**Background**

A consumer brand that sells ready-to-run hobby boats wants a radio-controlled scale airboat, made for it under contract. Buyers are hobbyists of 14 and over who run it on weedy ponds, wet grass and snow, where a water propeller fouls. It should look like a full-size swamp boat, with engine, seats, lamps and a caged propeller. The maker is a contract manufacturer of hobby goods, with the usual plastics, metal, wood, electronics and finishing shops, and trade suppliers for the rest.

**Goals**

- Static thrust of 20 N on a fresh pack.
- At least 5 minutes of mixed running, taken as half of full-throttle current.
- Steering that works from standstill on every surface.
- A pack change without tools.
- White lamps that give an hour of useful light, even after the drive pack has cut out.
- A hand or branch that comes from above or from the side meets the guard before the blades.
- The boat can be picked up by its guard.

**Constraints**

- 6,000 boats a year.
- Within 800 mm long, 420 mm wide and 350 mm high; under 3 kg ready to run.
- Drive supply of 11.1 V, from three-cell lithium-polymer packs up to 140 x 48 x 30 mm; drive rated at 500 W electrical.
- Nothing may reach below the hull's bottom.
- Pack and radio stay dry in spray and through a short capsize. A flooded boat must still float.
- The propeller stops when the radio signal is lost, and the owner can isolate the drive by hand.

**Design reasoning**

**1. Loads that the brief sets**

- Thrust: 20 N forward at the propeller.
- Current: 500 W / 11.1 V = 45 A.
- Lifting: 3 kg, so 30 N through the guard.
- Steering: the slipstream's pressure is at most thrust over disc area.

**2. A propeller that 500 W can turn**

Ideal power for 20 N is T^1.5 / √(2ρA). At 229 mm diameter that is 284 W. With an assumed efficiency of 0.64 the shaft needs about 445 W. A 203 mm propeller needs 320 W ideal and 500 W at the shaft, which leaves nothing for motor losses. A 254 mm one fits the height limit and needs only about 400 W, but its larger hoops need a hull about 25 mm wider. So: 229 mm diameter, 178 mm pitch, three blades, in glass-filled nylon.

It sits directly on a 35 x 48 mm outrunner of 1100 rpm/V. Torque per amp is 60 / (2π x 1100) = 8.7 mN m, so 45 A gives about 0.39 N m, inside the motor's 0.4 N m rating. A winding a quarter faster would ask up to nearly twice the current (1.25³), past the controller's 50 A.

Thrust presses the hub on the adapter's flange. Three 2 mm pins on a 5.5 mm radius carry the torque: at the 0.54 N m peak, 0.54 / 0.0055 / 3 = 33 N each. The spinner nut only clamps.

**3. The dummy engine is the motor's duct**

The scale engine hides the motor, which would then cook. Copper loss is 45² x 0.023 = 47 W, and I allow 60 W in all. At 45 K of air rise that needs 1.1 litres a second. The propeller draws it in through the open sump and a perforated air cleaner, and out by eight vents of 331 mm² in all, at 3.3 m/s.

A folded aluminium channel holds the motor between two ribbed legs in PA6-GF30. The shaft is 126 mm above the deck, so 20 N makes 2.5 N m. The two rear foot screws take 17 N each. Sheet is too thin for their threads, so they bite in 9 mm plywood glued under the deck.

**4. Two formed shells and one dry well**

At 6,000 a year, a mould and press for a 624 mm hull are hard to justify. Hull and deck are vacuum-formed from 2 mm ABS and bonded at the gunwale. Foam blocks, 1.15 litres in all, stiffen the bottom and float a flooded boat.

A lid flush with the cockpit floor would be neat, but leaves at most 32 mm of depth. A 30 mm pack with its pad and plug needs 39.5 mm. So the well has a rim 23 mm above the floor and 42 mm of room under the lid. Spray runs off the floor over the low transom.

The controller stays outside, on a raised pad in the propeller's intake air. It is potted in an aluminium sleeve, so water can't reach the board.

**5. Steering with nothing in the water**

Rudders in the slipstream work from standstill. The pressure is at most 20 / 0.0412 = 490 Pa. About 140 x 82 mm of each rudder lies in the stream, so at a force coefficient of 1.1 each sees up to 6.2 N, some 33 mm behind its hinge: 0.41 N m for two. One central rudder of twice the chord would double the lever, and so the torque, to 0.82 N m.

A standard servo gives 0.3 N m continuously. A 13 mm arm and an 18 mm horn turn 45° into about 30°, and at full lock raise that torque to about 0.5 N m. The horn sits at the starboard rudder's foot, so tie rods join the rudders at top and bottom.

The 2 mm pushrod spans 295 mm between its pins. Pinned, it buckles at 18 N, while full lock can ask 27 N. A deck guide cuts the longest span to 166 mm, good for 56 N sideways. It has some play, and its slot is open downward, where the tube through the well's rim is the first stop. The rod leaves the well through a cemented tube with a bellows at each end.

**6. A guard of welded rod**

Two hoops of 3 mm steel rod, 62 mm apart, straddle the blades with 8.5 mm beside the tips. Rungs and braces are 2.5 mm, and 8 mm mesh covers the crown. A moulded cage would need much thicker bars and lose the scale look. The rear hoop also carries the rudders' upper crossbar.

**7. A lid that opens at every pack change**

Screws would make each change a tool job. Two hooks under the lid's rear edge catch on the well's wall, and a turning latch holds its front. The lid squeezes a 4 mm sponge gasket to 2.7 mm. The seats stand on it and serve as its handle.

**8. Lamps on their own cells**

Twelve LEDs of 12 mA draw 0.14 A from two AA cells, apart from the drive pack. Their leads run unbroken between the shells to two splices in the well. In front of the cells, switch and fuse together would leave a 48 mm pack no clearance. So only the switch stands there, and the fuse lies between the main fuse and the lamp connector.

**How it is made**

- Hull, deck: vacuum-formed ABS, with draft and generous corners; routed and drilled.
- Legs, engine, seats, rudders, lamp parts and fittings: injection-moulded, with draft and even walls.
- Motor channel, guard feet: stamped.
- Guard: rod bent or sawn, TIG-welded in a jig, painted.
- Adapter, spinner: turned aluminium.
- Controller sleeve: sawn from an extrusion.
- Backing blocks, foam: sawn.
- Bought: motor, servo, receiver, pack, ball links, mesh, LEDs, connectors, seals, screws.

**Order of assembly**

1. Glue the backing blocks under the deck; fit grommets, lid catches, rod tube and latch post.
2. Fit bellows, servo, lower rudder bracket, pushrod and guide.
3. Pot the controller, fit it, and seal its leads in the rim's notch.
4. Build motor and stand, screw them down, add the dummy engine, then the propeller.
5. Lower the welded guard over them; hang and link the rudders.
6. Mount the lamps, splice their leads and try them while the deck is open below.
7. Glue in the foam, bond the hull, leak-test through the drain hole and plug it.
8. Fit radio, cells and pack; close the lid.

Pack, receiver, cells and controller sit on hook-and-loop. The propeller's nut undoes with a 2.5 mm bar, but changing the propeller may mean taking the guard off first.

**Check against the brief**

- Thrust 20 N: to be tested; 445 W at the shaft and 60 W of losses use up the whole 500 W, so there is no margin, not even for the mesh that the guard still lacks. If thrust falls short with it on, the 254 mm propeller must come, with a slower winding, larger hoops and a wider hull.
- Running time: met by calculation; 80 % of 3.2 Ah at 22.5 A lasts 6.8 minutes.
- Steering: servo torque suffices; turning on grass and snow, and the pushrod's downward bow at full throttle, are to be tested. Bowing down at full lock, the rod soon rests in the tube, and the span of about 217 mm that is left is good for some 33 N against 27 N. If it still bows too far, the guide needs a sill under the rod, clear of its dip at full lock.
- Pack change: met; latch and lid work by hand.
- Lamps: separate supply met; the hour is to be tested. At 2.7 V each LED falls to about 3 mA; if that comes within the hour, a boost driver must replace the simple resistors.
- Guard: met from above over the mesh, but a thin branch can pass beside the mesh's edge. Missed at the sides, where fingers pass windows of up to 59 x 60 mm between the hoops. The rear is open for the rudders, and the front is open beside the engine. The pack must be unplugged before handling. Before release, mesh must close the sides, rear and front too, fine enough to keep fingertips off the blades, yet so that the guard still goes on over spinner and engine. It costs thrust and some of the flooded boat's reserve, so both must be measured with it on. Its openings, its frame and its way round lamp clips, rudders and engine have to be worked out; the model doesn't have it yet.
- Lifting: 30 N over six screws is 5 N each on average, but more on some when lifted off balance. That share is to be worked out; the welded frame is to be tested.
- Size: met, about 702 x 368 x 312 mm against 800 x 420 x 350 mm.
- Mass: not shown yet; a sum by groups comes to about 2.7 kg, under 3 kg, but without the guard's missing mesh and with a 268 g pack. Add the mesh and the heaviest pack, and weigh the first boats.
- Supply and power: current met, 45 A against a 50 A controller; the motor's temperature inside the dummy engine is to be measured at 500 W. The largest pack clears the lamp switch by about 2.5 mm; its fit in the well's rounded corners is to be tested. At the pack's lower edge the well is only about 139 mm wide, so for square-edged 140 mm packs it must be widened.
- Nothing below the bottom: met; the lowest part behind the transom, the drain plug, is about 30 mm above it.
- Dry well: to be tested.
- Flooded: an estimate leaves 0.25 kg to spare, less the mesh and any heavier pack; to be tested with both, and given more foam if it sinks.
- Signal loss and isolation: the receiver has a fail-safe, to be tested; the pack's plug isolates the drive.

Trade-offs I accept: the potted controller and the enclosed lamp leads can't be repaired. The well's bottom corners may form as thin as 0.45 mm; they carry little load, but the first formings must be measured. Still open, not accepted: the high thrust line presses the bow down with 20 x 0.16 = 3.2 N m, so trim must be worked out and needs a water test.

design.py (build123d, millimetres) builds the pieces and their assembly, and ends with product, the parts list, where each made piece names the folder of its shop programs. Its other words: bodies: what moves as one, the first standing still; joins: how the copies of a body hold; joints: a tree, each at 0 in the pose drawn; after: joints that move first; holds_by: the pair that keeps a setting, or hand, or load; stops: copies that meet at the end of a range; loops: pins that close a linkage; springs: their two ends; cables: drawn only; order: each copy with the way it comes from, and how far; show: about six seconds of the product at work; comes_out: pulls right out; bends: pressed aside as the other moves; in_place: wound, tied or threaded where it sits; limbs: a latch, tab or flap that bends as part of its piece; yearly: how many are made in a year; spec: the ratings, loads, sizes and flows of such a product; turn: leaves its place by turning; drives: what moves each axis. Part 1 of 4:

FILE: design.py
"""Radio-controlled scale airboat. x runs forward from the stern corners, y to port, z up from the flat bottom."""
from functools import cache
from math import asin, atan, atan2, cos, degrees, pi, radians, sin, sqrt, tan

from build123d import *


ON_END, HANGING = (Align.CENTER, Align.CENTER, Align.MIN), (Align.CENTER, Align.CENTER, Align.MAX)
SIDES = (-1, 1)  # starboard, port
DRAFT = 1  # on moulded walls

# Hull and deck
HULL_L, BEAM, WIDEST_X = 624, 368, 245
SIDE_R, STERN_R, STERN_BOW, CORNER_R = 2200, 2000, 7, 9  # plan: side arcs, hollow transom and its depth, corners
SHEER_Z, SHEER_DROP = 71, 1.3  # gunwale at the stern, and its fall to the bow in degrees
DECK_T, HULL_T, GLUE_LINE = 1.6, 1.7, 0.05  # mean walls after forming from 2 mm sheet
# The deck is formed over a raised tool, which the tub's rim meets early: bead and ledge keep 1.6 or more, the walls at strikes and rod tube 1.25, and the well's lower part,
# which lies on foam inside the shut hull, WELL_T (0.45 in its four corners). All is drawn at the mean wall
WELL_T = 0.9
FLANGE_DOWN = DECK_T + GLUE_LINE
SKIRT, SKIRT_DRAFT, EDGE_R = 8, 3, 3
FLOOR_Z, FLOOR_IN, KNEE_Z, KNEE_IN, WALL_LEAN = 35.5, 43, 45, 29, 22  # cockpit floor and wall, in from the gunwale's edge
RAMP_X, RAMP_ANGLE = 489, 30
TRANSOM_Y, TRANSOM_RISE, TRANSOM_W = 80, 28, 19  # cut-down transom: flat half width, slope, thickness of its knees
FLARE, CHINE_R, RAKE_X, RAKE_R, TRANSOM_LEAN = 32, 6, 385, 575, 6
FLANGE_IN, FLANGE_W, FLANGE_R = 4, 6, 1.5  # glue flange under the gunwale
TUB_X, TUB_L, TUB_W, TUB_R, TUB_DRAFT, WELL_DRAFT, CREASE_R = 303, 164, 172, 12, 4, 3, 2.5
BEAD_R, LEDGE_R, WELL_R, WELL_FLOOR_R = 1.8, 2.4, (7, 14), 7  # the well's corners widen from ledge to floor, where the sheet is drawn furthest
TUB_AFT = TUB_X - TUB_L / 2
RIM_Z, LEDGE_Z, TUB_Z, BEAD_W, LEDGE_W = 58.5, 55.5, 16, 6, 6
NOTCH_W, NOTCH_Z, NOTCH_R, NOTCH_SLOPE = 13, 51, 1.5, 55
PAD_X, PAD_L, PAD_W, PAD_Z, PAD_STEP = 156, 68, 44, 49, 8
STAND_BACKER, STAND_BACKER_AT = (138, 52, 9), (90, 102.5)
FOOT_BACKER, SADDLE_BACKER, WOOD_PILOT = (17, 17, 9), (24, 14, 5), 2.1
# Closed-cell foam, glued to deck and bottom, carries the planing bottom and floats a flooded boat; the gaps between the blocks pass water and leads
UNDER_FLOOR = FLOOR_Z - DECK_T
FLOAT, CROSS_FLOATS_X, SIDE_FLOAT_AT = (140, 32, UNDER_FLOOR - HULL_T), (66, 170), (270, 102)
TUB_FLOAT, TUB_FLOAT_Y = (128, 62, TUB_Z - DECK_T - HULL_T), -7
BOW_FLOAT_L, BOW_FLOAT_W, BOW_FLOAT_PITCH = 99, 55, 80
DRAIN_Y, DRAIN_Z, DRAIN_D = 125, 36, 8  # above the waterline, and the lowest corner when the boat is stood on its stern
GRIP_W, GRIP_T, TAPE_R, SIDE_GRIP_L, CROSS_GRIP_L = 25.4, 0.5, 3, 111, 165
SIDE_GRIP_X, SIDE_GRIP_Y, CROSS_GRIP_X = (292, 413), 110.5, (418.5, 455.5)

# Cage
HOOP_X, HOOP_R, HOOP_Z, HOOP_D, BAR_D = (41, 103), 124.5, 185.5, 3, 2.5
FRONT_X, FRONT_R, FRONT_Z, ARCH_Z, ARCH_LEG = 202, 50.5, 226, 176.5, 14
RUNG_ANGLES, RUNG_Z = (0, 34.5, 62, 84), (154, 99)  # from the crown, and on the legs
SIDE_ROD_Z, SHOULDER_ROD, CROWN_ROD = (143, 92), (78, 190), (33, 34)  # level rods; hoop angle to front height; hoop angle to arch angle
UPPER_STRUT, LOWER_STRUT = (38, 10), (48, 177)  # on the crossbar to hoop angle; on the crossbar to hoop height
CROSSBAR_L, CROSSBAR_D = 136, 4
MESH_PITCH, MESH_WIRE, MESH_END = 8, 0.6, 0.2  # its wires end on the rods, MESH_END degrees past the last rung's middle
MESH_TIES, MESH_TIE_R, MESH_TIE_SLANT = (2, 6, 11, 15), 2.25, 35  # on these cross wires, counted from the crown
FOOT_T, FOOT_R, STRIP_W, STRIP_Y, STRIP_SCREW_X, STRIP_END = 2, 2, 11, 123, (30, 113), 5.5
TAB_L, TAB_SCREW_X = 20, 210
CAGE_SCREWS = [(x, s * STRIP_Y) for s in SIDES for x in STRIP_SCREW_X] + [(TAB_SCREW_X, s * FRONT_R) for s in SIDES]

# Drive: 9 x 7 three-blade propeller on a 3548 outrunner
PROP_X, PROP_Z, PROP_D, PROP_PITCH, BLADES = 61, 161.5, 229, 178, 3  # PROP_X: the hub's front face
HUB_D, HUB_L, HUB_BORE, HUB_HOLE_R = 16, 11, 6, 5.5
HUB_LEAD_IN = 0.4
PROP_WASHER, WAVE_WASHER = (6.1, HUB_D, 1.6), (6.4, 12, 0.5)  # bore, outside, thickness; the wave washer lies squeezed flat under the spinner
BLADE = [(5, 11.5, 4.8), (14, 13, 4.1), (26, 16, 3.3), (42, 19, 2.7), (60, 19.5, 2.3), (78, 17.5, 2), (94, 14.5, 1.7), (106, 11, 1.4), (PROP_D / 2 - 0.1, 6, 1.1)]  # radius, chord, thickness
BLADE_EDGE, ROOT_ANGLE, BLADE_AT, BLADE_RAKE = 0.8, 32, 6.8, 1  # the blades lean forward, so that their spin takes back part of the thrust's bending
ADAPTER_D, ADAPTER_L, DRIVE_D, DRIVE_L, STUD_L, SEAT_L, SHAFT_D, SHAFT_IN = 14, 11.5, 18, 3, 22, 9, 5, 9
SET_SCREW_AT, DRIVE_PIN = 7.3, (2, 6)
SPINNER_D, SPINNER_L, SPINNER_TIP, SPINNER_TIP_R = 15, 21, 4, 3.5
SPINNER_THREAD, TOMMY_D = 11, 2.5
MOTOR_D, MOTOR_L, MOTOR_BASE, MOTOR_HOLES = 35, 48, 6, [(-12.5, 0), (12.5, 0), (0, -9.5), (0, 9.5)]  # M3 on the usual 19 x 25 cross
MOUNT_X, MOUNT_T, MOUNT_W, MOUNT_H, MOUNT_L, MOUNT_BORE = 78, 2, 64, 35, 38, 9.5
# The propeller draws air in by the air cleaner and the open sump, through and round the motor, and out by these vents: across, up, diameter
MOTOR_VENT, SIDE_VENT, BLOCK_SCREW_Y = (8.5, 8.5, 7.5), (20.5, 10.5, 7), 22

# Stand
LEG_SPLAY, LEG_KNEE_Z, LEG_TOP_Z, LEG_T, LEG_WEB, LEG_RIM, RIB_T = 17.5, 150, 170, 6.5, 2.5, 3, 1.8
LEG_AFT, LEG_FORE, LEG_RAKE = 75, 156, 18
RIBS = ((LEG_RAKE, 15), (-50, 15))  # lean from upright and pitch of the two families
BADGE_AT, BADGE = (101, 97), (26, 14)
SOLE_H, SOLE_Y, FLUTES, FLUTE_PITCH, FLUTE_R, FLUTE_DEPTH = 8, 96, 4, 12.5, 6.5, 3.3
STAND_SCREWS, STAND_WASHER = [(x, s * 86) for s in SIDES for x in (82, 149)], (3.2, 9, 0.8)
LEG_SCREWS = [(93.5, 157), (107, 160)]  # the second is behind the header

# Dummy engine
ENGINE_AFT, ENGINE_FORE, ENGINE_WALL, ENGINE_EDGE_R = 76, 181, 2, 2
ENGINE_X = (ENGINE_AFT + ENGINE_FORE) / 2
ENGINE_SIDE = [(39, 124), (47, 145), (51.5, 169)]  # sump, rail and head: half width and height
SKIRT_AFT, SUMP_AFT, PLUG_X, PLUG_Z = 114, 133, (126, 151, 170), 152
TIMING_W, TIMING_Z, TIMING_T, TIMING_BOLT, TIMING_BOLT_IN = 38, 147, 1.5, (2.4, 0.8), 2.6
FIN_X, FIN_T = (82, 113), 1.6  # the top plate stands on the legs
ROOF_Z, ROOF_Y, ROOF_T, ROOF_FALL, ROOF_EDGE, ROOF_SCREW_X = 187, 30, 2, 14, 53.5, (83, 168)
COVER_W, COVER_H, COVER_WALL = 26, 14, 1.4
CARB_X, CARB_D, CLEANER_Z, CLEANER_D, FILTER_D, FILTER_H, DISC_T = 130.5, 26, 195, 44, 40, 18.5, 1.6
GAUZE_T, GAUZE_HOLE, GAUZE_COLUMNS, GAUZE_ROWS, GAUZE_ROW, GAUZE_SEAM = 0.3, 1.2, 54, 8, 2, 1  # the seam's gap in degrees
HEADER_AT, HEADER_TILT, PIPE_D, PORTS_X, COLLECTOR = (139, 55, 173.5), 7, 6.8, (9, 32), 20
COLLAR_AT, MUFFLER_AT, MUFFLER, TAIL_AT, HEADER_PEG = 32, 48, (25, 10, 41), 97, 2.6

# Steering
RUDDER_X, RUDDER_Y, RUDDER_Z, RUDDER_RAKE = -1.2, 60, 40, 4
RUDDER_H, RUDDER_LOW, CHORD, RUDDER_KNEE, RUDDER_FOOT, RUDDER_T, TRAIL_T = 199.5, 1.5, 82, 80, 52, 4.2, 2.6
PIVOT_H, PIVOT_BOSS, PIN_D, PIN_L, PIN_IN = 208, 5.2, 2.5, 16, 10.5
TIE_AT, BALL_D, BALL_UP, LINK_L, LINK_IN, WIRE_D, STUD_IN = (50, 40), 4, 3.4, 16, 6, 2, 6  # upper and lower tie rod, aft of the hinge
EYE_T, EYE_W, EYE_REACH, EYE_SCREW_Z = 4.2, 6, 10.5, -3.6
BRACKET_Y, BRACKET_SCREW_X, BRACKET_W, BRACKET_T, BRACKET_BLEND = 38, 31.5, 8, 2.6, 4
BRACKET_RIB, BRACKET_WEB = 2.4, 4
BRACKET_SCREWS = [(BRACKET_SCREW_X, s * BRACKET_Y) for s in SIDES]
HORN_R, HORN_Z, HORN_T, HORN_BASE, HORN_X, HORN_HOLES = 18, 4, 2, 12, -9.5, [(-6.5, 12), (-12.5, 8.5)]
SERVO_X, SERVO_Y, SERVO_Z, SERVO_OUT = 284, -43.5, 31, 10  # standard servo, 40 x 20, eyelets on 48 x 10; SERVO_Y lies under its lugs
SERVO_ARM, ARM_Y, SERVO_BLOCK = 13, -29, (7.6, 17, 22.5)
SERVO_BLOCK_SCREWS = [(SERVO_X + s * 24, SERVO_Y - 11.5) for s in SIDES]
ROD_Z, ROD_HOLE, ROD_THREAD, CLEVIS_L, CLEVIS_PIN = SERVO_Z + SERVO_ARM, 12, 10, 20, 1.5
BELLOWS_L, BELLOWS_WALL, BELLOWS_BORE, BELLOWS_NOSE = 25, 0.4, 1.6, 2
BELLOWS_FOLDS = (7.6, 2.4, 7.6, 2, 7.2, 1.8, 6.6)  # crests and roots: radii of the wall's middle, before they are rounded
ROD_TUBE_BORE, ROD_TUBE_NECK, ROD_TUBE_COLLAR, CUFF_L, BARB_L = 9.2, 11, (15, 1.8), 3, 1.2  # under the bellows
SADDLE_PITCH, SADDLE_W, SADDLE_T = 13, 7, 1.8
GUIDE_AT, GUIDE_SLOT = (128, -37.1), (4.6, 10.6)
GUIDE_SCREWS = [(GUIDE_AT[0], GUIDE_AT[1] + s * SADDLE_PITCH / 2) for s in SIDES]

# Hatch and seats
HATCH_L, HATCH_W, HATCH_R, HATCH_T, TONGUE_L, TONGUE_W = 150, 158, 7, 2, 9, 18
GASKET_T, GASKET_W, SQUEEZE = 4, 4, 1.3  # soft EPDM sponge, about 5 kPa as squeezed
HATCH_Z = LEDGE_Z + GASKET_T - SQUEEZE
HATCH_TOP = HATCH_Z + HATCH_T
COAMING_X, COAMING_W, COAMING_T, COAMING_H, COAMING_AFT, STRINGER_H = (238.3, 371.5), 145.6, 2, 10, (3.3, 3.7), 4.5  # under the hatch
STRINGER_T, HATCH_PLAY, HATCH_RISE = 1.6, 0.3, 10
# The hatch's rear catches. Laid straight down, its two spring hooks ride down the strikes' ramps and click under them at about 10 N
STRIKE_Y, STRIKE_Z, STRIKE_W, STRIKE_OUT, STRIKE_NOSE, STRIKE_RAMP = 55, 38, 16, 3.6, 1.6, 25  # STRIKE_Z: their undersides; the ramp in degrees from the wall
STRIKE_HOLE, STRIKE_PEGS = 3, [(s * 5, 3.5) for s in SIDES]
HOOK_W, HOOK_T, HOOK_ROOT, HOOK_SLIT, TOE_L, TOE_NOSE = 10, (1.5, 1.2), 2, 1.5, 2.9, 0.8  # thickness at root and toe; the root's depth under the hatch
LATCH_X, LATCH_L, LATCH_W, LATCH_T, LATCH_RAMP = 382, 14, 6.4, 3, 2.2
POST_HOLE, POST_DEPTH, POST_COLLAR, JOURNAL_D, RING_D, RING_GAP = 4.2, 6.5, 6, 4, 1, 0.8  # under the latch
POST_BEDDING, CROWN_ROOM = (16, 24, 10), 1  # the paste bridges the corners that forming leaves uneven inside the rim
FRAME_Y, FRAME_TOP_Y, PLATE_Z, TUBE_D, BRACE_D, SPIGOT_D, SPIGOT_L = 45, 22.5, 104.5, 4.3, 3.5, 3, 6
FEET_X, PLATE_NODES_X = (244, 308, 345.5), (244, 297, 362)
DRIVER_LEGS_X, BENCH_LEGS_X, STEP_Z, STEP_W = (244, 282), (345.5, 374), 76, 11
PLATE_W, PLATE_T, PLATE_UNDER, PLATE_SLOT, POST_X = 84, 2, PLATE_Z - 0.7, (313, 21, 24, 10), 370
LUG_BOSS_D, LUG_BOSS_L = 7, 8  # under each of the footplate's two lugs
POST_LUG, POST_GUSSET = 13, (24, 1.8, 9)  # under the bench
SEAT_WALL = 1.4
# back's x, bottom's z, length, half width below and at the top, height, top corner, bolster's root (x, z), arm's front, pan, backrest, bolster's width
DRIVER = dict(x=238, z=153, length=53, half=28.5, top=23, height=72, corner=13, root=(23, 19), nose=10, pan=8.5, rest=10, bolster=7)
BENCH = dict(x=337, z=126, length=46, half=51, top=48, height=60, corner=8, root=(17, 19), nose=11, pan=9.5, rest=9, bolster=7)
STICK_AT, STICK_ELBOW, STICK_TOP, STICK_GRIP = (273, 51.5, 84), (15.5, 11), (-13, 142), 80

# Lamps
LAMP_D, LAMP_L, LAMP_RIM, LENS_D, LENS_T, LED_SEAT, STEM_D, STEM_L = 21, 19, 3, 18.4, 1.5, 16, 4.2, 16.5
LED_SLEEVE, LAMP_TAIL, STEM_FLAT = 4, 3, 1.5  # a flat on each stem aims the lamp
LAMP_PITCH, LAMP_BAR_L, LAMP_BAR_D, LAMP_BAR_Z, SOCKET_D, SOCKET_IN = 24, 42, 4.4, 1.9, 6.6, 4
FRONT_LAMPS_X, FRONT_LAMPS_Y, SIDE_LAMPS = 599, 77, (562, 132)
CLIP_ANGLE, CLIP_SOCKET, CLIP_SCREW_X, CLIP_END = 68, (2, 5.5, 0), -3.9, -6.6  # the screw's head passes the socket with 0.5 to spare
GROMMET, SMALL_GROMMET, HARNESS_GROMMET = (5, 7, 10), (2.6, 4.5, 7), (7, 9, 12)  # bore, hole, flange
BOW_GROMMETS, FOOT_GROMMETS = [(537, s * 52) for s in SIDES], [(117, s * 110) for s in SIDES]
HARNESS_Y, HARNESS_Z = 32.5, 28
HOOP_LEAD, TIE_Z = (2, 2.3), (165, 70)  # the cage lamps' leads, ahead and outboard of the hoop, and their ties

# Electrics
VELCRO_T, PACK_X, PACK = 1.5, 344, (44, 135, 22)
ESC_X, ESC_L, ESC_W, ESC_H, ESC_WALL, ESC_TUBE_D, ESC_NOSE = 147, 53, 30, 12, 1.4, 6, 3
ESC_Z = PAD_Z + VELCRO_T
BOARD, BOARD_Z, FET, FET_X, PHASE_X, PHASE_Y = (52, 26, 1.6), 5.8, (6, 5, 1), (-17, -3.6), -10.3, (-8, 0, 8)  # inside the controller
SUPPLY_X, SUPPLY_Y, LEAD_PAD_X, LEAD_PAD_PITCH = 18.5, 7, 22.2, 2.1
CAPACITOR_PADS_X, CAPACITOR_PADS_Y, CAPACITOR_PITCH, SHUNT_X, CERAMIC_X = 23.6, -7.5, 5, -22.2, 2.8
BANK_CHIP, BANK_X, BANK_PITCH = (8.4, 4.4, 2.8), (10.2, 20.8), 4.85  # room for EIA 7343 polymer capacitors, which share the ripple with the can
BANK = [(BANK_X[0], row * BANK_PITCH) for row in (-2, -1, 0, 2)] + [(BANK_X[1], 0)]
RAIL_LAP, RAIL_T, RAIL_PLAY = 0.8, 1.2, 0.3  # the grooves that the board slides into
POWER_D, SIGNAL_D, LAMP_WIRE_D = 3.4, 1.1, 1.1
CAPACITOR, CAPACITOR_X, CAPACITOR_Y, CAPACITOR_Z = (10, 20), ESC_L / 2 + 5.5, 0, 11
CAN_TOP, CAN_SCORE, CAN_CRIMP = (7.6, 0.2), (0.4, 0.2), (2.6, 0.5)  # bare end inside the sleeve and its vent: width, depth; crimp over the bung: place, depth
PLUG, PLUG_AT, BULLET, BULLET_X = (13, 14, 8), (334, -12), (5.5, 24), 92  # the plug lies on the pack, dry and first to hand
FUSE, FUSE_AT, LAMP_FUSE, LAMP_FUSE_AT, LAMP_PLUG, LAMP_PLUG_AT = (41, 12, 8), (277.5, -2), (12, 5, 4), (295, 7), (22, 8, 6), (300, 14)
SOCKETS_X, SOCKETS_DEEP, PIN_PITCH, RADIO_PLUG = -8.7, 6, 2.54, (2.5, 7.9, 14)  # the receiver's three-pin sockets
HOLDER_AT, HOLDER, RECEIVER_AT, RECEIVER = (274, 52.5), (58, 32.4, 15), (264, 17), (33, 22, 12)
SWITCH_AT, SWITCH, SWITCH_THROW = (311, 47), (9, 22, 8), 3
SPLICE, SPLICE_X, SPLICE_Y = (18, 6, 6), 300, (25, 32.5)  # minus and plus, in the tub


def rod(a, b, d, mode=Mode.ADD):
    """A round bar, or a hole, from a to b in the part being built."""
    a, b = Vector(a), Vector(b)
    with Locations(Plane(a, z_dir=b - a)):
        Cylinder(d / 2, (b - a).length, align=ON_END, mode=mode)


def cone(a, b, d, draft=DRAFT, mode=Mode.ADD):
    """A boss or cored hole that is d across at a, and narrows toward b."""
    a, b = Vector(a), Vector(b)
    with Locations(Plane(a, z_dir=b - a)):
        Cone(d / 2, d / 2 - (b - a).length * tan(radians(draft)), (b - a).length, align=ON_END, mode=mode)


def facing(at, way, across=None):
    """A place whose z points that way."""
    return Plane(Vector(at), x_dir=across, z_dir=way).location


# ---------------------------------------------------------------- hull and deck
def sheer(x):
    return SHEER_Z - x * tan(radians(SHEER_DROP))


def half_beam(x, inset=0):
    return BEAM / 2 - SIDE_R + sqrt((SIDE_R - inset) ** 2 - (x - WIDEST_X) ** 2)


def plan_view(inset):
    """The gunwale's outline from above, drawn in by inset."""
    bow, stern = HULL_L - inset, STERN_BOW + inset
    corner = stern - half_beam(0, inset) ** 2 / (2 * (STERN_R + inset))
    with BuildSketch() as outline:
        with BuildLine():
            for side in (1, -1):
                ThreePointArc((corner, side * half_beam(corner, inset)), (WIDEST_X, side * (BEAM / 2 - inset)), (bow, side * half_beam(bow, inset)))
            Line((bow, half_beam(bow, inset)), (bow, -half_beam(bow, inset)))
            ThreePointArc((corner, half_beam(corner, inset)), (stern, 0), (corner, -half_beam(corner, inset)))
        make_face()
        fillet(outline.vertices(), max(CORNER_R - inset, 3))
    return outline.sketch


def below_sheer(down):
    """All that lies more than down under the gunwale's plane."""
    with BuildPart() as slab:
        with Locations(Pos(0, 0, SHEER_Z - down) * Rot(0, SHEER_DROP, 0) * Pos(HULL_L / 2, 0, 0)):
            Box(HULL_L + 120, BEAM + 120, 120, align=HANGING)
    return slab.part


def transom_cut(down):
    """The room above the cut-down transom, lowered by down."""
    flat = TRANSOM_Y + down * tan(radians(TRANSOM_RISE / 2))
    rise = 100 * tan(radians(TRANSOM_RISE))
    with BuildPart() as room:
        with BuildSketch(Plane.YZ.offset(-70)):
            Polygon((-flat, FLOOR_Z - down), (flat, FLOOR_Z - down), (flat + 100, FLOOR_Z - down + rise), (-flat - 100, FLOOR_Z - down + rise), align=None)
        extrude(amount=100)
    return room.part


def cockpit(under):
    """The well between the gunwales, open aft; under grows it to the sheet's far side."""
    lean, shelf = radians(WALL_LEAN), atan2(KNEE_Z - FLOOR_Z, FLOOR_IN - KNEE_IN)
    with BuildPart() as port:
        with BuildSketch(Plane.YZ.offset(WIDEST_X)) as section:
            knee = Vector(BEAM / 2 - KNEE_IN, KNEE_Z)
            low, high = knee - Vector(cos(shelf), sin(shelf)) * 40, knee + Vector(sin(lean), cos(lean)) * 45
            Polygon((-BEAM, low.Y), low, knee, high, (-BEAM, high.Y), align=None)
            if under:
                offset(amount=under, kind=Kind.INTERSECTION)
            fillet(section.vertices().sort_by_distance((knee.X, knee.Y))[0], 6 + under)
        axis = Axis((WIDEST_X, BEAM / 2 - SIDE_R, 0), (0, 0, 1))
        revolve(axis=axis, revolution_arc=22)
    wall = port.part.rotate(axis, -12)
    with BuildPart() as well:
        with BuildSketch(Plane.XZ) as profile:
            foot = RAMP_X + under * tan(radians(RAMP_ANGLE / 2))
            Polygon((-20, FLOOR_Z - under), (foot, FLOOR_Z - under), (foot + 44 / tan(radians(RAMP_ANGLE)), FLOOR_Z - under + 44), (-20, FLOOR_Z - under + 44), align=None)
            fillet(profile.vertices().sort_by_distance((foot, FLOOR_Z))[0], 12 + under)
        extrude(amount=BEAM, both=True)
        add(wall, mode=Mode.INTERSECT)
        add(wall.mirror(Plane.XZ), mode=Mode.INTERSECT)
        creases = [e for f in well.faces() if abs(f.normal_at().Y) < 1e-4 and f.normal_at().Z < -0.5 for e in f.edges() if abs((e @ 0.5).Y) > 50]
        fillet(creases, 4 + under)
    return well.part


def knee(under):
    """The wedge of transom that rises from the floor to the port gunwale."""
    with BuildPart() as wedge:
        start = Pos(0, TRANSOM_Y, FLOOR_Z) * Rot(TRANSOM_RISE, 0, 0) * Pos(0, -14, -under)
        front = TRANSOM_W - 0.85 * under
        with BuildSketch(Plane(start * Rot(90, 0, 0))) as section:
            Polygon((-10, 0), (-10, -40), (front + 8, -40), (front, 0), align=None)
            fillet(section.vertices().sort_by_distance((TRANSOM_W, 0))[0], EDGE_R - under)
        extrude(amount=-115)
        add(below_sheer(under), mode=Mode.INTERSECT)
        split(bisect_by=Plane.XY.offset(FLOOR_Z - 5))
    return wedge.part


def mound(x, length, width, radius, top, bottom, draft, edge, under):
    """A drafted, round-edged plinth on the deck; length and width hold at its top."""
    with BuildPart() as plinth:
        with BuildSketch(Plane.XY.offset(top - under)):
            with Locations((x, 0)):
                RectangleRounded(length - 2 * under, width - 2 * under, radius - under)
        extrude(amount=bottom - top + under, taper=-draft)
        fillet(plinth.edges().group_by(Axis.Z)[-1], edge - under)
    return plinth.part


def hollow(inset, top, bottom, radii, corner, under):
    """A drafted well inside the tub's rim; inset holds at its top, and radii are its corners' at top and bottom."""
    with BuildPart() as well:
        for z, radius in zip((top + 3, bottom - under), radii):
            with BuildSketch(Plane.XY.offset(z)):
                with Locations((TUB_X, 0)):
                    grow = under - inset + (z - top) * tan(radians(WELL_DRAFT))
                    RectangleRounded(TUB_L + 2 * grow, TUB_W + 2 * grow, radius + under)
        loft(ruled=True)
        fillet(well.edges().group_by(Axis.Z)[0], corner + under)
    return well.part


@cache
def deck_form(under):
    """The deck as a solid plug: its outer face (under = 0), or its underside."""
    with BuildPart() as plug:
        with BuildSketch(Plane.XY.offset(SHEER_Z + 2)):
            add(plan_view(under + 0.8))
        extrude(amount=-SHEER_Z - 2, taper=-SKIRT_DRAFT)
        prism = plug.part
        add(below_sheer(under), mode=Mode.REPLACE)
        add(cockpit(under), mode=Mode.SUBTRACT)
        top = plug.faces().filter_by(lambda f: f.normal_at().Z > 0.99).sort_by(Axis.Z)[-1]
        fillet([e for e in top.edges() if abs((e @ 0.5).Y) < BEAM / 2 and 0 < (e @ 0.5).X < HULL_L], EDGE_R - under)
        add([knee(under), knee(under).mirror(Plane.XZ)])
        add(prism, mode=Mode.INTERSECT)
        skirt = plug.faces().filter_by(lambda f: 0 < f.normal_at().Z < 0.1)
        tops = [e for f in plug.faces().filter_by(lambda f: f.normal_at().Z > 0.3) for e in f.edges()]
        fillet([e for f in skirt for e in f.edges() if e in tops], EDGE_R - under)
        add(mound(TUB_X, TUB_L, TUB_W, TUB_R, RIM_Z, FLOOR_Z - 4, TUB_DRAFT, 2.5, under))
        add(mound(PAD_X, PAD_L, PAD_W, 6, PAD_Z, FLOOR_Z - 4, 12, 3, under))
        add(mound(PAD_X + PAD_STEP, PAD_L, PAD_W - 2, 5, (PAD_Z + FLOOR_Z) / 2, FLOOR_Z - 4, 12, 2.5, under))
        floor = plug.faces().filter_by(Plane.XY).sort_by(SortBy.AREA)[-2]
        fillet([e for wire in floor.inner_wires() for e in wire.edges()], CREASE_R + under)
        if under:  # the sheet rounds itself over the edge of the pad's step
            fillet(plug.edges().sort_by_distance((PAD_X + PAD_L / 2, 0, (PAD_Z + FLOOR_Z) / 2 - under))[0], under + 0.4)
        add(hollow(BEAD_W, RIM_Z, LEDGE_Z, (8, 8), 1.2, under), mode=Mode.SUBTRACT)
        add(hollow(BEAD_W + LEDGE_W, LEDGE_Z, TUB_Z, WELL_R, WELL_FLOOR_R, under), mode=Mode.SUBTRACT)
        for level, radius in ((RIM_Z - under, BEAD_R), (LEDGE_Z - under, LEDGE_R)):
            land = plug.faces().filter_by(Plane.XY).filter_by_position(Axis.Z, level - 0.01, level + 0.01)[0]
            fillet(land.inner_wires()[0].edges(), radius - 0.75 * under)  # the tool's edges are rounded a little more than the wall asks
        with BuildSketch(Plane.YZ.offset(TUB_X - TUB_L / 2 - 5)) as notch:  # way for the controller's leads
            with Locations((0, NOTCH_Z - under)):
                Trapezoid(NOTCH_W + 2 * under * tan(radians(NOTCH_SLOPE / 2)) + 24 / tan(radians(NOTCH_SLOPE)), 12, NOTCH_SLOPE, rotation=180, align=(Align.CENTER, Align.MAX))
            fillet(notch.vertices().group_by(Axis.Y)[0], 1.5 + under)
        extrude(amount=25, mode=Mode.SUBTRACT)
        if not under:
            fillet([e for e in plug.edges(Select.LAST) if abs((e % 0.5).X) < 0.999 and abs((e @ 0.5).Y) < NOTCH_W + 0.5 and NOTCH_Z - 0.01 < (e @ 0.5).Z], NOTCH_R)
    return plug.part


@cache
def under_skirt(down):
    """The ring of room below the deck's edge, from down under the gunwale and transom."""
    with BuildPart() as ring:
        add(below_sheer(down))
        add(transom_cut(down), mode=Mode.SUBTRACT)
    return ring.part


ON_SHEER = Pos(0, 0, SHEER_Z) * Rot(0, SHEER_DROP, 0)


@cache
def make_deck():
    """Built as it lies on the hull, then levelled: the gunwale is its z = 0."""
    with BuildPart() as deck:
        add(deck_form(0))
        add(deck_form(DECK_T), mode=Mode.SUBTRACT)
        with BuildPart(mode=Mode.SUBTRACT):
            add(under_skirt(SKIRT))
            with BuildSketch(Plane.XY.offset(5)):
                add(plan_view(FLANGE_IN + 1))
            extrude(amount=SHEER_Z, mode=Mode.SUBTRACT)
        add([Solid.make_cylinder(d / 2, depth, Plane(at, z_dir=along)) for at, along, d, depth in deck_holes()], mode=Mode.SUBTRACT)
        add(ON_SHEER.inverse() * deck.part, mode=Mode.REPLACE)
    return deck.part


@cache
def hull_form(inside):
    """The hull as a solid plug: its wetted face (inside = 0), or its inner face."""
    top, flare = SHEER_Z + 6, tan(radians(FLARE))
    edge = BEAM / 2 - FLANGE_IN - FLANGE_W - inside / cos(radians(FLARE))
    with BuildPart() as port:
        with BuildSketch(Plane.YZ.offset(WIDEST_X)):
            rim = SHEER_Z - FLANGE_DOWN - HULL_T
            Polygon((-BEAM, -5), (edge - (rim + 5) * flare, -5), (edge + 30 * flare, rim + 30), (-BEAM, rim + 30), align=None)
        axis = Axis((WIDEST_X, BEAM / 2 - SIDE_R, 0), (0, 0, 1))
        revolve(axis=axis, revolution_arc=24)
    side = port.part.rotate(axis, -14).rotate(Axis((0, 0, SHEER_Z), (0, 1, 0)), SHEER_DROP)
    with BuildPart() as plug:
        with BuildSketch(Plane.XZ):
            with BuildLine():
                bow = HULL_L - FLANGE_IN - 4.5 - inside
                rake = RAKE_R - sqrt((RAKE_R - inside) ** 2 - (bow - RAKE_X) ** 2)
                bottom = Line((-10, inside), (RAKE_X, inside))
                TangentArc(bottom @ 1, (bow, rake), tangent=(1, 0))
                Polyline((bow, rake), (bow + 2, top), (-10, top), (-10, inside))
            make_face()
        extrude(amount=BEAM, both=True)
        add(side, mode=Mode.INTERSECT)
        add(side.mirror(Plane.XZ), mode=Mode.INTERSECT)
        lean = tan(radians(TRANSOM_LEAN))
        reach = STERN_R + FLANGE_IN + 3 + inside
        with Locations(Pos(STERN_BOW - STERN_R, 0, -5) * Rot(0, 0, 90)):
            Cone(reach + (top + 1) * lean, reach - 5 * lean, top + 6, align=ON_END, mode=Mode.SUBTRACT)
        fillet([e for e in plug.edges() if (e @ 0.5).Z < top - 0.1 and abs((e @ 0.5).Y) > 50 and e.bounding_box().size.X > 100], CHINE_R - inside)
    return plug.part


@cache
def hull_bed(inside):
    """What lies round the hull up to its flange: outside its wetted face (inside = 0), or outside its inner face."""
    with BuildPart() as bed:
        with Locations((HULL_L / 2, 0, -10)):
            Box(HULL_L + 60, BEAM + 60, SHEER_Z + 20, align=ON_END)
        add(under_skirt(FLANGE_DOWN + HULL_T - inside), mode=Mode.INTERSECT)
        add(hull_form(inside), mode=Mode.SUBTRACT)
        lands = bed.faces().filter_by(lambda f: f.normal_at().Z > 0.8 and f.center().Z > FLOOR_Z - 5 and f.geom_type == GeomType.PLANE)
        walls = bed.faces().filter_by(lambda f: f not in lands and f.bounding_box().min.Z > -1)
        fillet([e for land in lands for e in land.edges() if any(e in wall.edges() and wall.bounding_box().size.Y < BEAM for wall in walls) and abs((e @ 0.5).Y) < BEAM / 2 and 0 < (e @ 0.5).X < HULL_L], FLANGE_R + inside)
    return bed.part


def on_drain():
    """The drain hole, on the transom's outer face; z points out."""
    lean = radians(TRANSOM_LEAN)
    radius = STERN_R + FLANGE_IN + 3 + (SHEER_Z + 2 - DRAIN_Z) * tan(lean)
    turn = asin(DRAIN_Y / radius)
    return facing((STERN_BOW - STERN_R + radius * cos(turn), DRAIN_Y, DRAIN_Z), (-cos(turn) * cos(lean), -sin(turn) * cos(lean), -sin(lean)))


@cache
def make_hull():
    with BuildPart() as hull:
        with BuildSketch(Plane.XY.offset(-1)):
            add(plan_view(FLANGE_IN))
        extrude(amount=SHEER_Z + 1)
        add(hull_bed(HULL_T), mode=Mode.INTERSECT)
        add(hull_bed(0), mode=Mode.SUBTRACT)
        with Locations(on_drain()):
            Cylinder(DRAIN_D / 2, 4 * HULL_T, mode=Mode.SUBTRACT)
    return hull.part


def make_float():
    return pierced(*FLOAT, [])


def make_tub_float():
    return pierced(*TUB_FLOAT, [])


def bow_float_side():
    """Forward from the start of the rake and up from the bottom's inner face, which three chords follow."""
    radius = RAKE_R - HULL_T
    bottom = [(x, radius - sqrt(radius ** 2 - x ** 2)) for x in (BOW_FLOAT_L * k / 3 for k in range(4))]
    return [*bottom, (BOW_FLOAT_L, FLOAT[2]), (0, FLOAT[2])]


def make_bow_float():
    with BuildPart() as wedge:
        with BuildSketch(Plane.XZ):
            Polygon(*bow_float_side(), align=None)
        extrude(amount=BOW_FLOAT_W / 2, both=True)
    return wedge.part


def make_drain_plug():
    """z points out of the transom; its barb springs open behind the sheet, and a tab pulls it out"""
    r = DRAIN_D / 2
    with BuildPart() as plug:
        add(turned((0, 1.5), (r + 1.5, 1.5), (r + 2, 0), (r + 0.2, 0), (r + 0.2, -HULL_T), (r + 0.8, -HULL_T), (r - 0.6, -HULL_T - 2.5), (r - 2, -HULL_T - 2.5), (r - 2, -0.5), (0, -0.5)))
        Box(6, 2, 7, align=ON_END)
    return plug.part


def on_foredeck(x, y, heading=0):
    return Pos(x, y, sheer(x)) * Rot(0, SHEER_DROP, 0) * Rot(0, 0, heading)


def tub_wall_x(z):
    """The inner face of the tub's rear wall."""
    return TUB_AFT + BEAD_W + LEDGE_W + (LEDGE_Z - z) * tan(radians(WELL_DRAFT))


def on_tub_wall(y, z):
    """A place on that face: z points into the tub, x to port."""
    return facing((tub_wall_x(z), y, z), (cos(radians(WELL_DRAFT)), 0, sin(radians(WELL_DRAFT))), (0, 1, 0))


def deck_holes():
    """Every hole drilled in the deck: where it starts, its direction, diameter and depth."""
    down = Vector(0, 0, -1)
    pegs = [(on_tub_wall(s * STRIKE_Y, STRIKE_Z) * Pos(x, y), STRIKE_HOLE) for s in SIDES for x, y in STRIKE_PEGS]
    normal = on_foredeck(0, 0).z_axis.direction
    holes = [(Vector(x, y, FLOOR_Z), down, 3, 3) for x, y in STAND_SCREWS + CAGE_SCREWS + BRACKET_SCREWS]
    holes += [(Vector(x, y, TUB_Z), down, 3, 3) for x, y in SERVO_BLOCK_SCREWS]
    holes += [(Vector(x, y, FLOOR_Z), down, 2.3, 3) for x, y in GUIDE_SCREWS]
    holes += [(Vector(x, y, FLOOR_Z), down, SMALL_GROMMET[1], 3) for x, y in FOOT_GROMMETS]
    holes += [((bar * Pos(s * SADDLE_PITCH / 2, 0, 0)).position, -normal, 2.3, 3) for bar in lamp_bars() for s in SIDES]
    holes += [(on_foredeck(x, y).position, -normal, GROMMET[1], 3) for x, y in BOW_GROMMETS]
    holes += [(Vector(LATCH_X, 0, RIM_Z), down, POST_HOLE, POST_DEPTH + 1.5)]
    holes += [(at.position, -at.z_axis.direction, d, 3) for at, d in pegs + [(on_tub_wall(HARNESS_Y, HARNESS_Z), HARNESS_GROMMET[1])]]
    holes += [(on_pushrod(tub_wall_x(ROD_Z) + 0.5), ROD_WAY, ROD_HOLE, 19)]
    return [(at - along * 0.5, along, d, depth + 0.5) for at, along, d, depth in holes]


def pierced(length, width, thick, holes, radius=0):
    with BuildPart() as plate:
        with BuildSketch() as flat:
            Rectangle(length, width)
            if radius:
                fillet(flat.vertices(), radius)
            for x, y, d in holes:
                with Locations((x, y)):
                    Circle(d / 2, mode=Mode.SUBTRACT)
        extrude(amount=thick)
    return plate.part


# Varnished plywood blocks are glued under the deck for screws to bite in; pins through the deck's holes place them
FOOT_BACKER_HOLES, SADDLE_BACKER_HOLES = [(0, 0, WOOD_PILOT)], [(s * SADDLE_PITCH / 2, 0, 1.6) for s in SIDES]


def stand_backer_holes():
    screws = [(x, y, WOOD_PILOT) for x, y in STAND_SCREWS + CAGE_SCREWS if y > 70] + [(x, y, 9) for x, y in FOOT_GROMMETS if y > 0]
    return [(x - STAND_BACKER_AT[0], y - STAND_BACKER_AT[1], d) for x, y, d in screws]


def make_stand_backer():
    return pierced(*STAND_BACKER, stand_backer_holes())


def make_foot_backer():
    return pierced(*FOOT_BACKER, FOOT_BACKER_HOLES)


def make_saddle_backer():
    return pierced(*SADDLE_BACKER, SADDLE_BACKER_HOLES)


def tape(length, width, thick):
    with BuildPart() as strip:
        with BuildSketch():
            RectangleRounded(length, width, TAPE_R)
        extrude(amount=thick)
    return strip.part


def make_side_grip():
    return tape(SIDE_GRIP_L, GRIP_W, GRIP_T)


def make_cross_grip():
    return tape(CROSS_GRIP_L, GRIP_W, GRIP_T)


# ---------------------------------------------------------------- cage
def hoop(radius, leg):
    """An arch of rod in the YZ plane, its origin at the centre of the bend."""
    with BuildPart() as arch:
        with BuildLine(Plane.YZ) as path:
            Line((radius, -leg), (radius, 0))
            CenterArc((0, 0), radius, 0, 180)
            Line((-radius, 0), (-radius, -leg))
        with BuildSketch(Plane.XY.offset(-leg)):
            with Locations((0, radius)):
                Circle(HOOP_D / 2)
        sweep(path=path.wire())
    return arch.part


MAIN_HOOP = (HOOP_R, HOOP_Z - FLOOR_Z - FOOT_T)
FRONT_HOOP = (FRONT_R, FRONT_Z - FLOOR_Z - FOOT_T)
FRONT_ARCH = (FRONT_R - HOOP_D, ARCH_LEG)


def make_main_hoop():
    return hoop(*MAIN_HOOP)


def make_front_hoop():
    return hoop(*FRONT_HOOP)


def make_front_arch():
    return hoop(*FRONT_ARCH)


def on_bend(x, angle, radius=HOOP_R, centre=HOOP_Z):
    """A joint on a hoop, so many degrees from its crown: point, direction of the rod there, and its diameter."""
    a = radians(angle)
    return Vector(x, radius * sin(a), centre + radius * cos(a)), Vector(0, -cos(a), sin(a)), HOOP_D


def on_leg(x, y, z):
    return Vector(x, y, z), Vector(0, 0, 1), HOOP_D


def on_crossbar(y):
    at = (rudder_at(0) * Pos(EYE_REACH, y, EYE_Z)).position
    return at, Vector(0, 1, 0), CROSSBAR_D


def span(start, end):
    """Place, length and mitres of a straight bar that butts against the rods at two joints."""
    way = (end[0] - start[0]).normalized()
    a, b = [(t - way * t.dot(way)).normalized() for _, t, _ in (start, end)]
    side = (a + b if a.dot(b) > 0 else a - b).normalized()
    mitres = [round(degrees(atan(way.dot(t) / side.dot(t)))) for _, t, _ in (start, end)]
    if sum(mitres) < 0:
        side, mitres = -side, [-m for m in mitres]
    back = [d / 2 / cos(radians(m)) for (_, _, d), m in zip((start, end), mitres)]
    free = (end[0] - start[0]).length - sum(back)
    length = int(free * 10 + 0.01) / 10
    return facing(start[0] + way * (back[0] + (free - length) / 2), way, side), length, mitres


@cache
def bars(kind):
    """The straight bars of one kind."""
    rear, front = HOOP_X
    joints = {
        "rung": [(on_bend(rear, a), on_bend(front, a)) for a in sorted({s * a for s in SIDES for a in RUNG_ANGLES})]
        + [(on_leg(rear, s * HOOP_R, z), on_leg(front, s * HOOP_R, z)) for s in SIDES for z in RUNG_Z],
        "side": [(on_leg(front, s * HOOP_R, z), on_leg(FRONT_X, s * FRONT_R, z)) for s in SIDES for z in SIDE_ROD_Z],
        "shoulder": [(on_bend(front, s * SHOULDER_ROD[0]), on_leg(FRONT_X, s * FRONT_R, SHOULDER_ROD[1])) for s in SIDES],
        "crown": [(on_bend(front, s * CROWN_ROD[0]), on_bend(FRONT_X, s * CROWN_ROD[1], FRONT_ARCH[0], ARCH_Z)) for s in SIDES],
        "upper strut": [(on_crossbar(s * UPPER_STRUT[0]), on_bend(rear, s * UPPER_STRUT[1])) for s in SIDES],
        "lower strut": [(on_crossbar(s * LOWER_STRUT[0]), on_leg(rear, s * HOOP_R, LOWER_STRUT[1])) for s in SIDES],
    }
    return [span(*pair) for pair in joints[kind]]


def straight(length, d=BAR_D):
    with BuildPart() as bar:
        Cylinder(d / 2, length, align=ON_END)
    return bar.part


@cache
def mitred(kind):
    _, length, (first, last) = bars(kind)[0]
    with BuildPart() as bar:
        rod((0, 0, -BAR_D), (0, 0, length + BAR_D), BAR_D)
        split(bisect_by=Plane(Rot(0, -first, 0)))
        split(bisect_by=Plane(Pos(0, 0, length) * Rot(0, -last, 0)), keep=Keep.BOTTOM)
    return bar.part


def make_rung():
    return mitred("rung")


def make_side_rod():
    return mitred("side")


def make_shoulder_rod():
    return mitred("shoulder")


def make_crown_rod():
    return mitred("crown")


def make_upper_strut():
    return mitred("upper strut")


def make_lower_strut():
    return mitred("lower strut")


def make_crossbar():
    return straight(CROSSBAR_L, CROSSBAR_D)


MESH_BAYS = round(radians(2 * RUNG_ANGLES[2]) * HOOP_R / MESH_PITCH)


def mesh_ties():
    """A turn of binding wire lies aslant round the hoop and the end of a cross wire."""
    angles = [s * k * 2 * RUNG_ANGLES[2] / MESH_BAYS for s in SIDES for k in MESH_TIES]
    return [Pos(x, 0, HOOP_Z) * Rot(a, 0, 0) * Pos(0, 0, HOOP_R + MESH_WIRE / 2) * Rot(0, 0, MESH_TIE_SLANT) * Rot(90, 0, 0) for x in HOOP_X for a in angles]


def make_mesh():
    """Welded wire mesh, bent over the crown: its cross wires lie on the hoops, its long wires on the rungs."""
    width, reach = HOOP_X[1] - HOOP_X[0], RUNG_ANGLES[2]
    inner, outer = HOOP_R + (BAR_D + MESH_WIRE) / 2, HOOP_R + (HOOP_D + MESH_WIRE) / 2
    with BuildPart() as mesh:
        with BuildSketch():
            with Locations((inner, 0)), GridLocations(0, MESH_PITCH, 1, round(width / MESH_PITCH) - 1):
                Circle(MESH_WIRE / 2)
        revolve(axis=Axis.Y, revolution_arc=2 * (reach + MESH_END))
        with Locations(*[Rot(0, MESH_END + 2 * reach * k / MESH_BAYS, 0) * Pos(outer, 0, 0) * Rot(90, 0, 0) for k in range(MESH_BAYS + 1)]):
            Cylinder(MESH_WIRE / 2, width + MESH_WIRE)
    return mesh.part


STRIP_HOLES = [(s * (STRIP_SCREW_X[1] - STRIP_SCREW_X[0]) / 2, 0, 3.2) for s in SIDES]
STRIP_L = 2 * (STRIP_HOLES[1][0] + STRIP_END)
TAB_HOLES = [((TAB_SCREW_X - FRONT_X) / 2, 0, 3.2)]


def make_foot_strip():
    return pierced(STRIP_L, STRIP_W, FOOT_T, STRIP_HOLES, FOOT_R)


def make_foot_tab():
    return pierced(TAB_L, STRIP_W, FOOT_T, TAB_HOLES, FOOT_R)


# ---------------------------------------------------------------- drive: z points aft from the hub's front face
def blade_chords():
    """For each station of a blade: radius, leading edge, trailing edge, and thickness along the shaft."""
    stations = []
    for r, chord, thick in BLADE:
        angle = min(atan(PROP_PITCH / (2 * pi * r)), radians(ROOT_ANGLE + r / 4))
        half = Vector(0, cos(angle), -sin(angle)) * chord / 2
        middle = Vector(r, 0, BLADE_AT - r * tan(radians(BLADE_RAKE)))
        stations.append((r, middle + half, middle - half, thick / cos(angle)))
    return stations


DRIVE_PINS = [(HUB_HOLE_R * cos(pi * (2 * k + 1) / BLADES), HUB_HOLE_R * sin(pi * (2 * k + 1) / BLADES)) for k in range(BLADES)]  # between the blades, clear of their roots


@cache
def make_propeller():
    sections = []
    for _, lead, trail, thick in blade_chords():
        with BuildLine() as foil:
            sides = []
            for share in (-0.8, 0.2):  # the cambered back faces forward, the flat face aft
                swell = [(0, 0), (0.12, 0.65), (0.35, 1), (0.7, 0.68), (1, 0)]
                lift = lambda f: (BLADE_EDGE / 2 + abs(share) * f * (thick - BLADE_EDGE)) * share / abs(share)
                sides.append(Spline([lead + (trail - lead) * s + Vector(0, 0, lift(f)) for s, f in swell]))
            Line(sides[0] @ 0, sides[1] @ 0)
            Line(sides[0] @ 1, sides[1] @ 1)
        sections.append(Face(foil.wire()))
    with BuildPart() as blade:
        loft(sections)
    with BuildPart() as propeller:
        cone((0, 0, 0), (0, 0, HUB_L), HUB_D + 0.2, 0.6)
        with PolarLocations(0, BLADES):
            add(blade.part)
        rod((0, 0, 0), (0, 0, HUB_L), HUB_BORE, Mode.SUBTRACT)  # reamed, which also takes the gate away
        cone((0, 0, 0), (0, 0, HUB_LEAD_IN), HUB_BORE + 2 * HUB_LEAD_IN, 45, Mode.SUBTRACT)
        for x, y in DRIVE_PINS:
            cone((x, y, 0), (x, y, HUB_L - 2.5), DRIVE_PIN[0] + 0.15, 0.6, Mode.SUBTRACT)
    return propeller.part


STUD_D, RELIEF_D, RELIEF_W, EDGE_BREAK = HUB_BORE - 0.04, 4.6, 2, 0.4
BORE_DEPTH, PIN_SEAT_D, PIN_SEAT_DEPTH = SHAFT_IN + 0.8, DRIVE_PIN[0] - 0.02, DRIVE_PIN[1] / 2 + 0.6


def drill_point(d):
    return d / 2 / tan(radians(59))


def drill_hole(mouth, way, d, depth):
    """A blind hole that ends in the drill's point, in the part being built."""
    with Locations(facing(mouth, way)):
        Cylinder(d / 2, depth, align=ON_END, mode=Mode.SUBTRACT)
        with Locations((0, 0, depth)):
            Cone(d / 2, 0, drill_point(d), align=ON_END, mode=Mode.SUBTRACT)


def make_adapter():
    with BuildPart() as adapter:
        with BuildSketch(Plane.XZ) as profile:
            Polygon((0, -ADAPTER_L), (ADAPTER_D / 2, -ADAPTER_L), (ADAPTER_D / 2, -DRIVE_L), (DRIVE_D / 2, -DRIVE_L), (DRIVE_D / 2, 0), (STUD_D / 2, 0),
                    (STUD_D / 2, SEAT_L), (RELIEF_D / 2, SEAT_L), (RELIEF_D / 2, SEAT_L + RELIEF_W), (3, SEAT_L + RELIEF_W), (3, STUD_L - 0.7), (2.3, STUD_L), (0, STUD_L), align=None)
            chamfer([v for v in profile.vertices() if v.X == DRIVE_D / 2 or (v.X, v.Y) == (ADAPTER_D / 2, -ADAPTER_L)], EDGE_BREAK)
        revolve(axis=Axis.Z)
        drill_hole((0, 0, -ADAPTER_L), (0, 0, 1), SHAFT_D, BORE_DEPTH)
        rod((0, 0, -SET_SCREW_AT), (0, ADAPTER_D, -SET_SCREW_AT), 3, Mode.SUBTRACT)
        for x, y in DRIVE_PINS:
            drill_hole((x, y, 0), (0, 0, -1), PIN_SEAT_D, PIN_SEAT_DEPTH)
    return adapter.part


SPINNER_BARREL, SPINNER_DRILL, TOMMY_AT = 6, 13, 16.5

def make_spinner():
    with BuildPart() as spinner:
        with BuildSketch(Plane.XZ) as profile:
            with BuildLine():
                Polyline((0, SPINNER_L), (0, 0), (SPINNER_D / 2 - EDGE_BREAK, 0), (SPINNER_D / 2, EDGE_BREAK), (SPINNER_D / 2, SPINNER_BARREL))
                TangentArc((SPINNER_D / 2, SPINNER_BARREL), (SPINNER_TIP / 2, SPINNER_L), tangent=(0, 1))
                Line((SPINNER_TIP / 2, SPINNER_L), (0, SPINNER_L))
            make_face()
            fillet(profile.vertices().sort_by_distance((SPINNER_TIP / 2, SPINNER_L))[0], SPINNER_TIP_R)
        revolve(axis=Axis.Z)
        rod((0, 0, 0), (0, 0, SPINNER_THREAD), 6, Mode.SUBTRACT)
        drill_hole((0, 0, 0), (0, 0, 1), 5, SPINNER_DRILL)
        rod((-9, 0, TOMMY_AT), (9, 0, TOMMY_AT), TOMMY_D, Mode.SUBTRACT)
    return spinner.part


def make_motor_stator():
    """Base with its bearing tube, and the wound stack; z points aft from the mounting face."""
    with BuildPart() as stator:
        Cylinder(MOTOR_D / 2, MOTOR_BASE, align=HANGING)
        chamfer(stator.edges().group_by(Axis.Z)[-1], 1.5)
        rod((0, 0, 0), (0, 0, -9), 13)
        rod((0, 0, -9), (0, 0, 7 - MOTOR_L), 28)
        rod((0, 0, 0), (0, 0, -MOTOR_L), SHAFT_D + 0.02, Mode.SUBTRACT)
        for x, y in MOTOR_HOLES:
            rod((x, y, 0), (x, y, -5.5), 3, Mode.SUBTRACT)
        with GridLocations(2 * MOTOR_VENT[1], 2 * MOTOR_VENT[0], 2, 2):
            Cylinder(MOTOR_VENT[2] / 2, MOTOR_BASE, align=HANGING, mode=Mode.SUBTRACT)
    return stator.part


def make_motor_rotor():
    """Magnet bell and shaft, with the shaft's circlip and flat."""
    out = MOUNT_X + MOUNT_T - PROP_X - ADAPTER_L + SHAFT_IN
    with BuildPart() as rotor:
        rod((0, 0, -MOTOR_BASE - 0.6), (0, 0, -MOTOR_L), MOTOR_D)
        chamfer(rotor.edges().group_by(Axis.Z)[0], 2.5)
        rod((0, 0, 0), (0, 0, 4 - MOTOR_L), 28.6, Mode.SUBTRACT)
        with Locations((0, 0, -MOTOR_L)), PolarLocations(9.5, 5):
            Cylinder(3.75, 5, align=ON_END, mode=Mode.SUBTRACT)
        rod((0, 0, 6.9 - MOTOR_L), (0, 0, -MOTOR_L), 9)
        rod((0, 0, out), (0, 0, -MOTOR_L), SHAFT_D - 0.02)
        rod((0, 0, 0.1), (0, 0, 0.8), 8)
        with Locations((0, SHAFT_D / 2 + 0.5, out)):
            Box(SHAFT_D, 2, SHAFT_IN - 1, align=HANGING, mode=Mode.SUBTRACT)
    return rotor.part


CLINCH_HOLE = 4.2


def mount_web_holes():
    """Across, up and diameter, from the motor's axis."""
    return ([(0, 0, MOUNT_BORE)] + [(y, z, 3.2) for z, y in MOTOR_HOLES] + [(s * BLOCK_SCREW_Y, 0, CLINCH_HOLE) for s in SIDES]
            + [(s * y, t * z, d) for y, z, d in (MOTOR_VENT, SIDE_VENT) for s in SIDES for t in SIDES])


def make_motor_mount():
    """A channel between the legs; its origin is on the motor's axis, at the web's aft face"""
    with BuildPart() as mount:
        with BuildSketch() as channel:
            Rectangle(MOUNT_L, MOUNT_W, align=(Align.MIN, Align.CENTER))
            fillet(channel.vertices().group_by(Axis.X)[0], 2 * MOUNT_T)
            with Locations((MOUNT_T, 0)):
                RectangleRounded(2 * MOUNT_L, MOUNT_W - 2 * MOUNT_T, MOUNT_T, align=(Align.MIN, Align.CENTER), mode=Mode.SUBTRACT)
        extrude(amount=MOUNT_H / 2, both=True)
        fillet(mount.edges().filter_by(Axis.Y).group_by(Axis.X)[-1], 3)
        for y, z, d in mount_web_holes():
            rod((0, y, z), (MOUNT_T, y, z), d, Mode.SUBTRACT)
        for x, z in LEG_SCREWS:
            rod((x - MOUNT_X, -MOUNT_W, z - PROP_Z), (x - MOUNT_X, MOUNT_W, z - PROP_Z), CLINCH_HOLE, Mode.SUBTRACT)
    return mount.part


# ---------------------------------------------------------------- stand
def leg_y(z):
    """The port leg's inner face."""
    return MOUNT_W / 2 + max(LEG_KNEE_Z - z, 0) * tan(radians(LEG_SPLAY))


def outboard(shift):
    """All that lies more than shift outboard of the port leg's inner face."""
    with BuildPart() as side:
        with BuildSketch(Plane.YZ):
            Polygon((leg_y(0) + shift, 0), (160, 0), (160, 220), (leg_y(220) + shift, 220), (leg_y(220) + shift, LEG_KNEE_Z), align=None)
        extrude(amount=240)
    return side.part


def leg_outline(inset, bottom):
    fore = lambda z: LEG_FORE - inset / cos(radians(LEG_RAKE)) - (z - FLOOR_Z - SOLE_H) * tan(radians(LEG_RAKE))
    top = LEG_TOP_Z - inset
    return [(LEG_AFT + inset, bottom), (fore(bottom), bottom), (fore(top), top), (LEG_AFT + inset, top)]


def across(y):
    """A sketch plane at y whose x and y are the boat's x and z; its normal points to starboard."""
    return Plane.XZ.offset(-y)


@cache
def sole_pockets():
    """The coring under the port foot, and its screw holes."""
    top, middle = FLOOR_Z + SOLE_H, (LEG_AFT + LEG_FORE) / 2
    inner, length = leg_y(FLOOR_Z) + 1.5, LEG_FORE - LEG_AFT - 5
    with BuildPart() as pockets:
        with BuildSketch(Plane.XY.offset(FLOOR_Z)):
            with Locations((middle, (inner + SOLE_Y - 2) / 2)):
                Rectangle(length, SOLE_Y - 2 - inner)
        extrude(amount=SOLE_H - 2.6, taper=DRAFT)
        with BuildSketch(Plane.XY.offset(top)):
            with Locations((middle, SOLE_Y)):
                Rectangle(FLUTES * FLUTE_PITCH + 2, 2 * (SOLE_Y - inner - 2.3))
        extrude(amount=-FLUTE_DEPTH - 2.3, taper=DRAFT, mode=Mode.SUBTRACT)
        for x, y in STAND_SCREWS[2:]:
            cone((x, y, top), (x, y, FLOOR_Z), 7.2, mode=Mode.SUBTRACT)
            cone((x, y, FLOOR_Z), (x, y, top), 3.4)
    return pockets.part


@cache
def make_port_leg():
    top, middle = FLOOR_Z + SOLE_H, (LEG_AFT + LEG_FORE) / 2
    with BuildSketch() as lattice:
        Polygon(*leg_outline(LEG_RIM, top + 0.5), align=None)
        for lean, pitch in RIBS:
            with Locations(Pos(middle - 2, 100) * Rot(0, 0, lean)), GridLocations(pitch, 0, 13, 1):
                Rectangle(RIB_T, 300, mode=Mode.SUBTRACT)
        with Locations(*LEG_SCREWS):
            Circle(4, mode=Mode.SUBTRACT)
        with Locations(BADGE_AT):
            Ellipse(BADGE[0] / 2, BADGE[1] / 2, mode=Mode.SUBTRACT)
    with BuildPart() as pockets:
        for cell in lattice.faces().filter_by(lambda f: f.area > 5):
            box = cell.bounding_box()
            mouth = leg_y(box.min.Y) + LEG_T + 0.1
            extrude(across(mouth) * cell, amount=mouth - leg_y(box.max.Y) - LEG_WEB + 0.1, dir=(0, -1, 0), taper=0.7)
        with BuildSketch(across(leg_y(BADGE_AT[1] - BADGE[1] / 2) + LEG_T)):
            with Locations(BADGE_AT):
                Ellipse(BADGE[0] / 2 - RIB_T, BADGE[1] / 2 - RIB_T)
        extrude(amount=2 * LEG_T, taper=DRAFT)
        add(outboard(LEG_WEB), mode=Mode.INTERSECT)
    with BuildPart() as leg:
        with BuildSketch(across(MOUNT_W / 2)):
            Polygon(*leg_outline(-0.3, top - 1), align=None)
        extrude(amount=-50, taper=0.6)
        add(outboard(LEG_T), mode=Mode.SUBTRACT)
        add(pockets.part, mode=Mode.SUBTRACT)
        with BuildSketch(across(leg_y(top) - 1)):
            with Locations((middle, top)):
                Rectangle(LEG_FORE - LEG_AFT + 1.4, SOLE_H + 2, align=(Align.CENTER, Align.MAX))
        extrude(amount=leg_y(top) - 1 - SOLE_Y, taper=0.6)
        add(outboard(0), mode=Mode.INTERSECT)
        split(bisect_by=Plane.XY.offset(FLOOR_Z))
        for k in range(FLUTES):
            x, z = middle + (k - (FLUTES - 1) / 2) * FLUTE_PITCH, top + FLUTE_R - FLUTE_DEPTH
            cone((x, SOLE_Y, z), (x, leg_y(top) + LEG_T + 1, z), 2 * FLUTE_R, mode=Mode.SUBTRACT)
        for x, y in STAND_SCREWS[2:]:  # level seats for the washers
            rod((x, y, top - 1), (x, y, top), STAND_WASHER[1] + 0.6)
        add(sole_pockets(), mode=Mode.SUBTRACT)
        for x, z in LEG_SCREWS:
            cone((x, MOUNT_W / 2 + LEG_T, z), (x, MOUNT_W / 2, z), 3.5, mode=Mode.SUBTRACT)
    return leg.part


def make_starboard_leg():
    with BuildPart() as leg:
        add(mirror(make_port_leg(), Plane.XZ, mode=Mode.PRIVATE))
    return leg.part


# ---------------------------------------------------------------- dummy engine
def under_roof(down):
    """All that lies more than down below the engine's top."""
    fall, z = 70 * tan(radians(ROOF_FALL)), ROOF_Z - down
    with BuildPart() as room:
        with BuildSketch(Plane.YZ):
            Polygon((-ROOF_Y - 70, 60), (ROOF_Y + 70, 60), (ROOF_Y + 70, z - fall), (ROOF_Y, z), (-ROOF_Y, z), (-ROOF_Y - 70, z - fall), align=None)
        extrude(amount=260)
    return room.part


def crankcase(inset):
    """The block as a solid: its outside, or the room within."""
    (sump, low), rail, (head, neck) = ENGINE_SIDE
    side = [(sump - inset, low), (rail[0] - inset, rail[1]), (head - inset, neck), (head - 0.8 * inset, ROOF_Z)]
    with BuildPart() as case:
        with BuildSketch(Plane.YZ.offset(ENGINE_AFT)):
            Polygon(*side, *[(-y, z) for y, z in reversed(side)], align=None)
        extrude(amount=ENGINE_FORE - ENGINE_AFT)
        if inset:
            with BuildSketch(Plane.XZ):
                Polygon((ENGINE_AFT + inset, low), (ENGINE_FORE - inset - 0.3, low), (ENGINE_FORE - inset + 0.4, ROOF_Z), (ENGINE_AFT + inset - 0.6, ROOF_Z), align=None)
            extrude(amount=head, both=True, mode=Mode.INTERSECT)
    return case.part
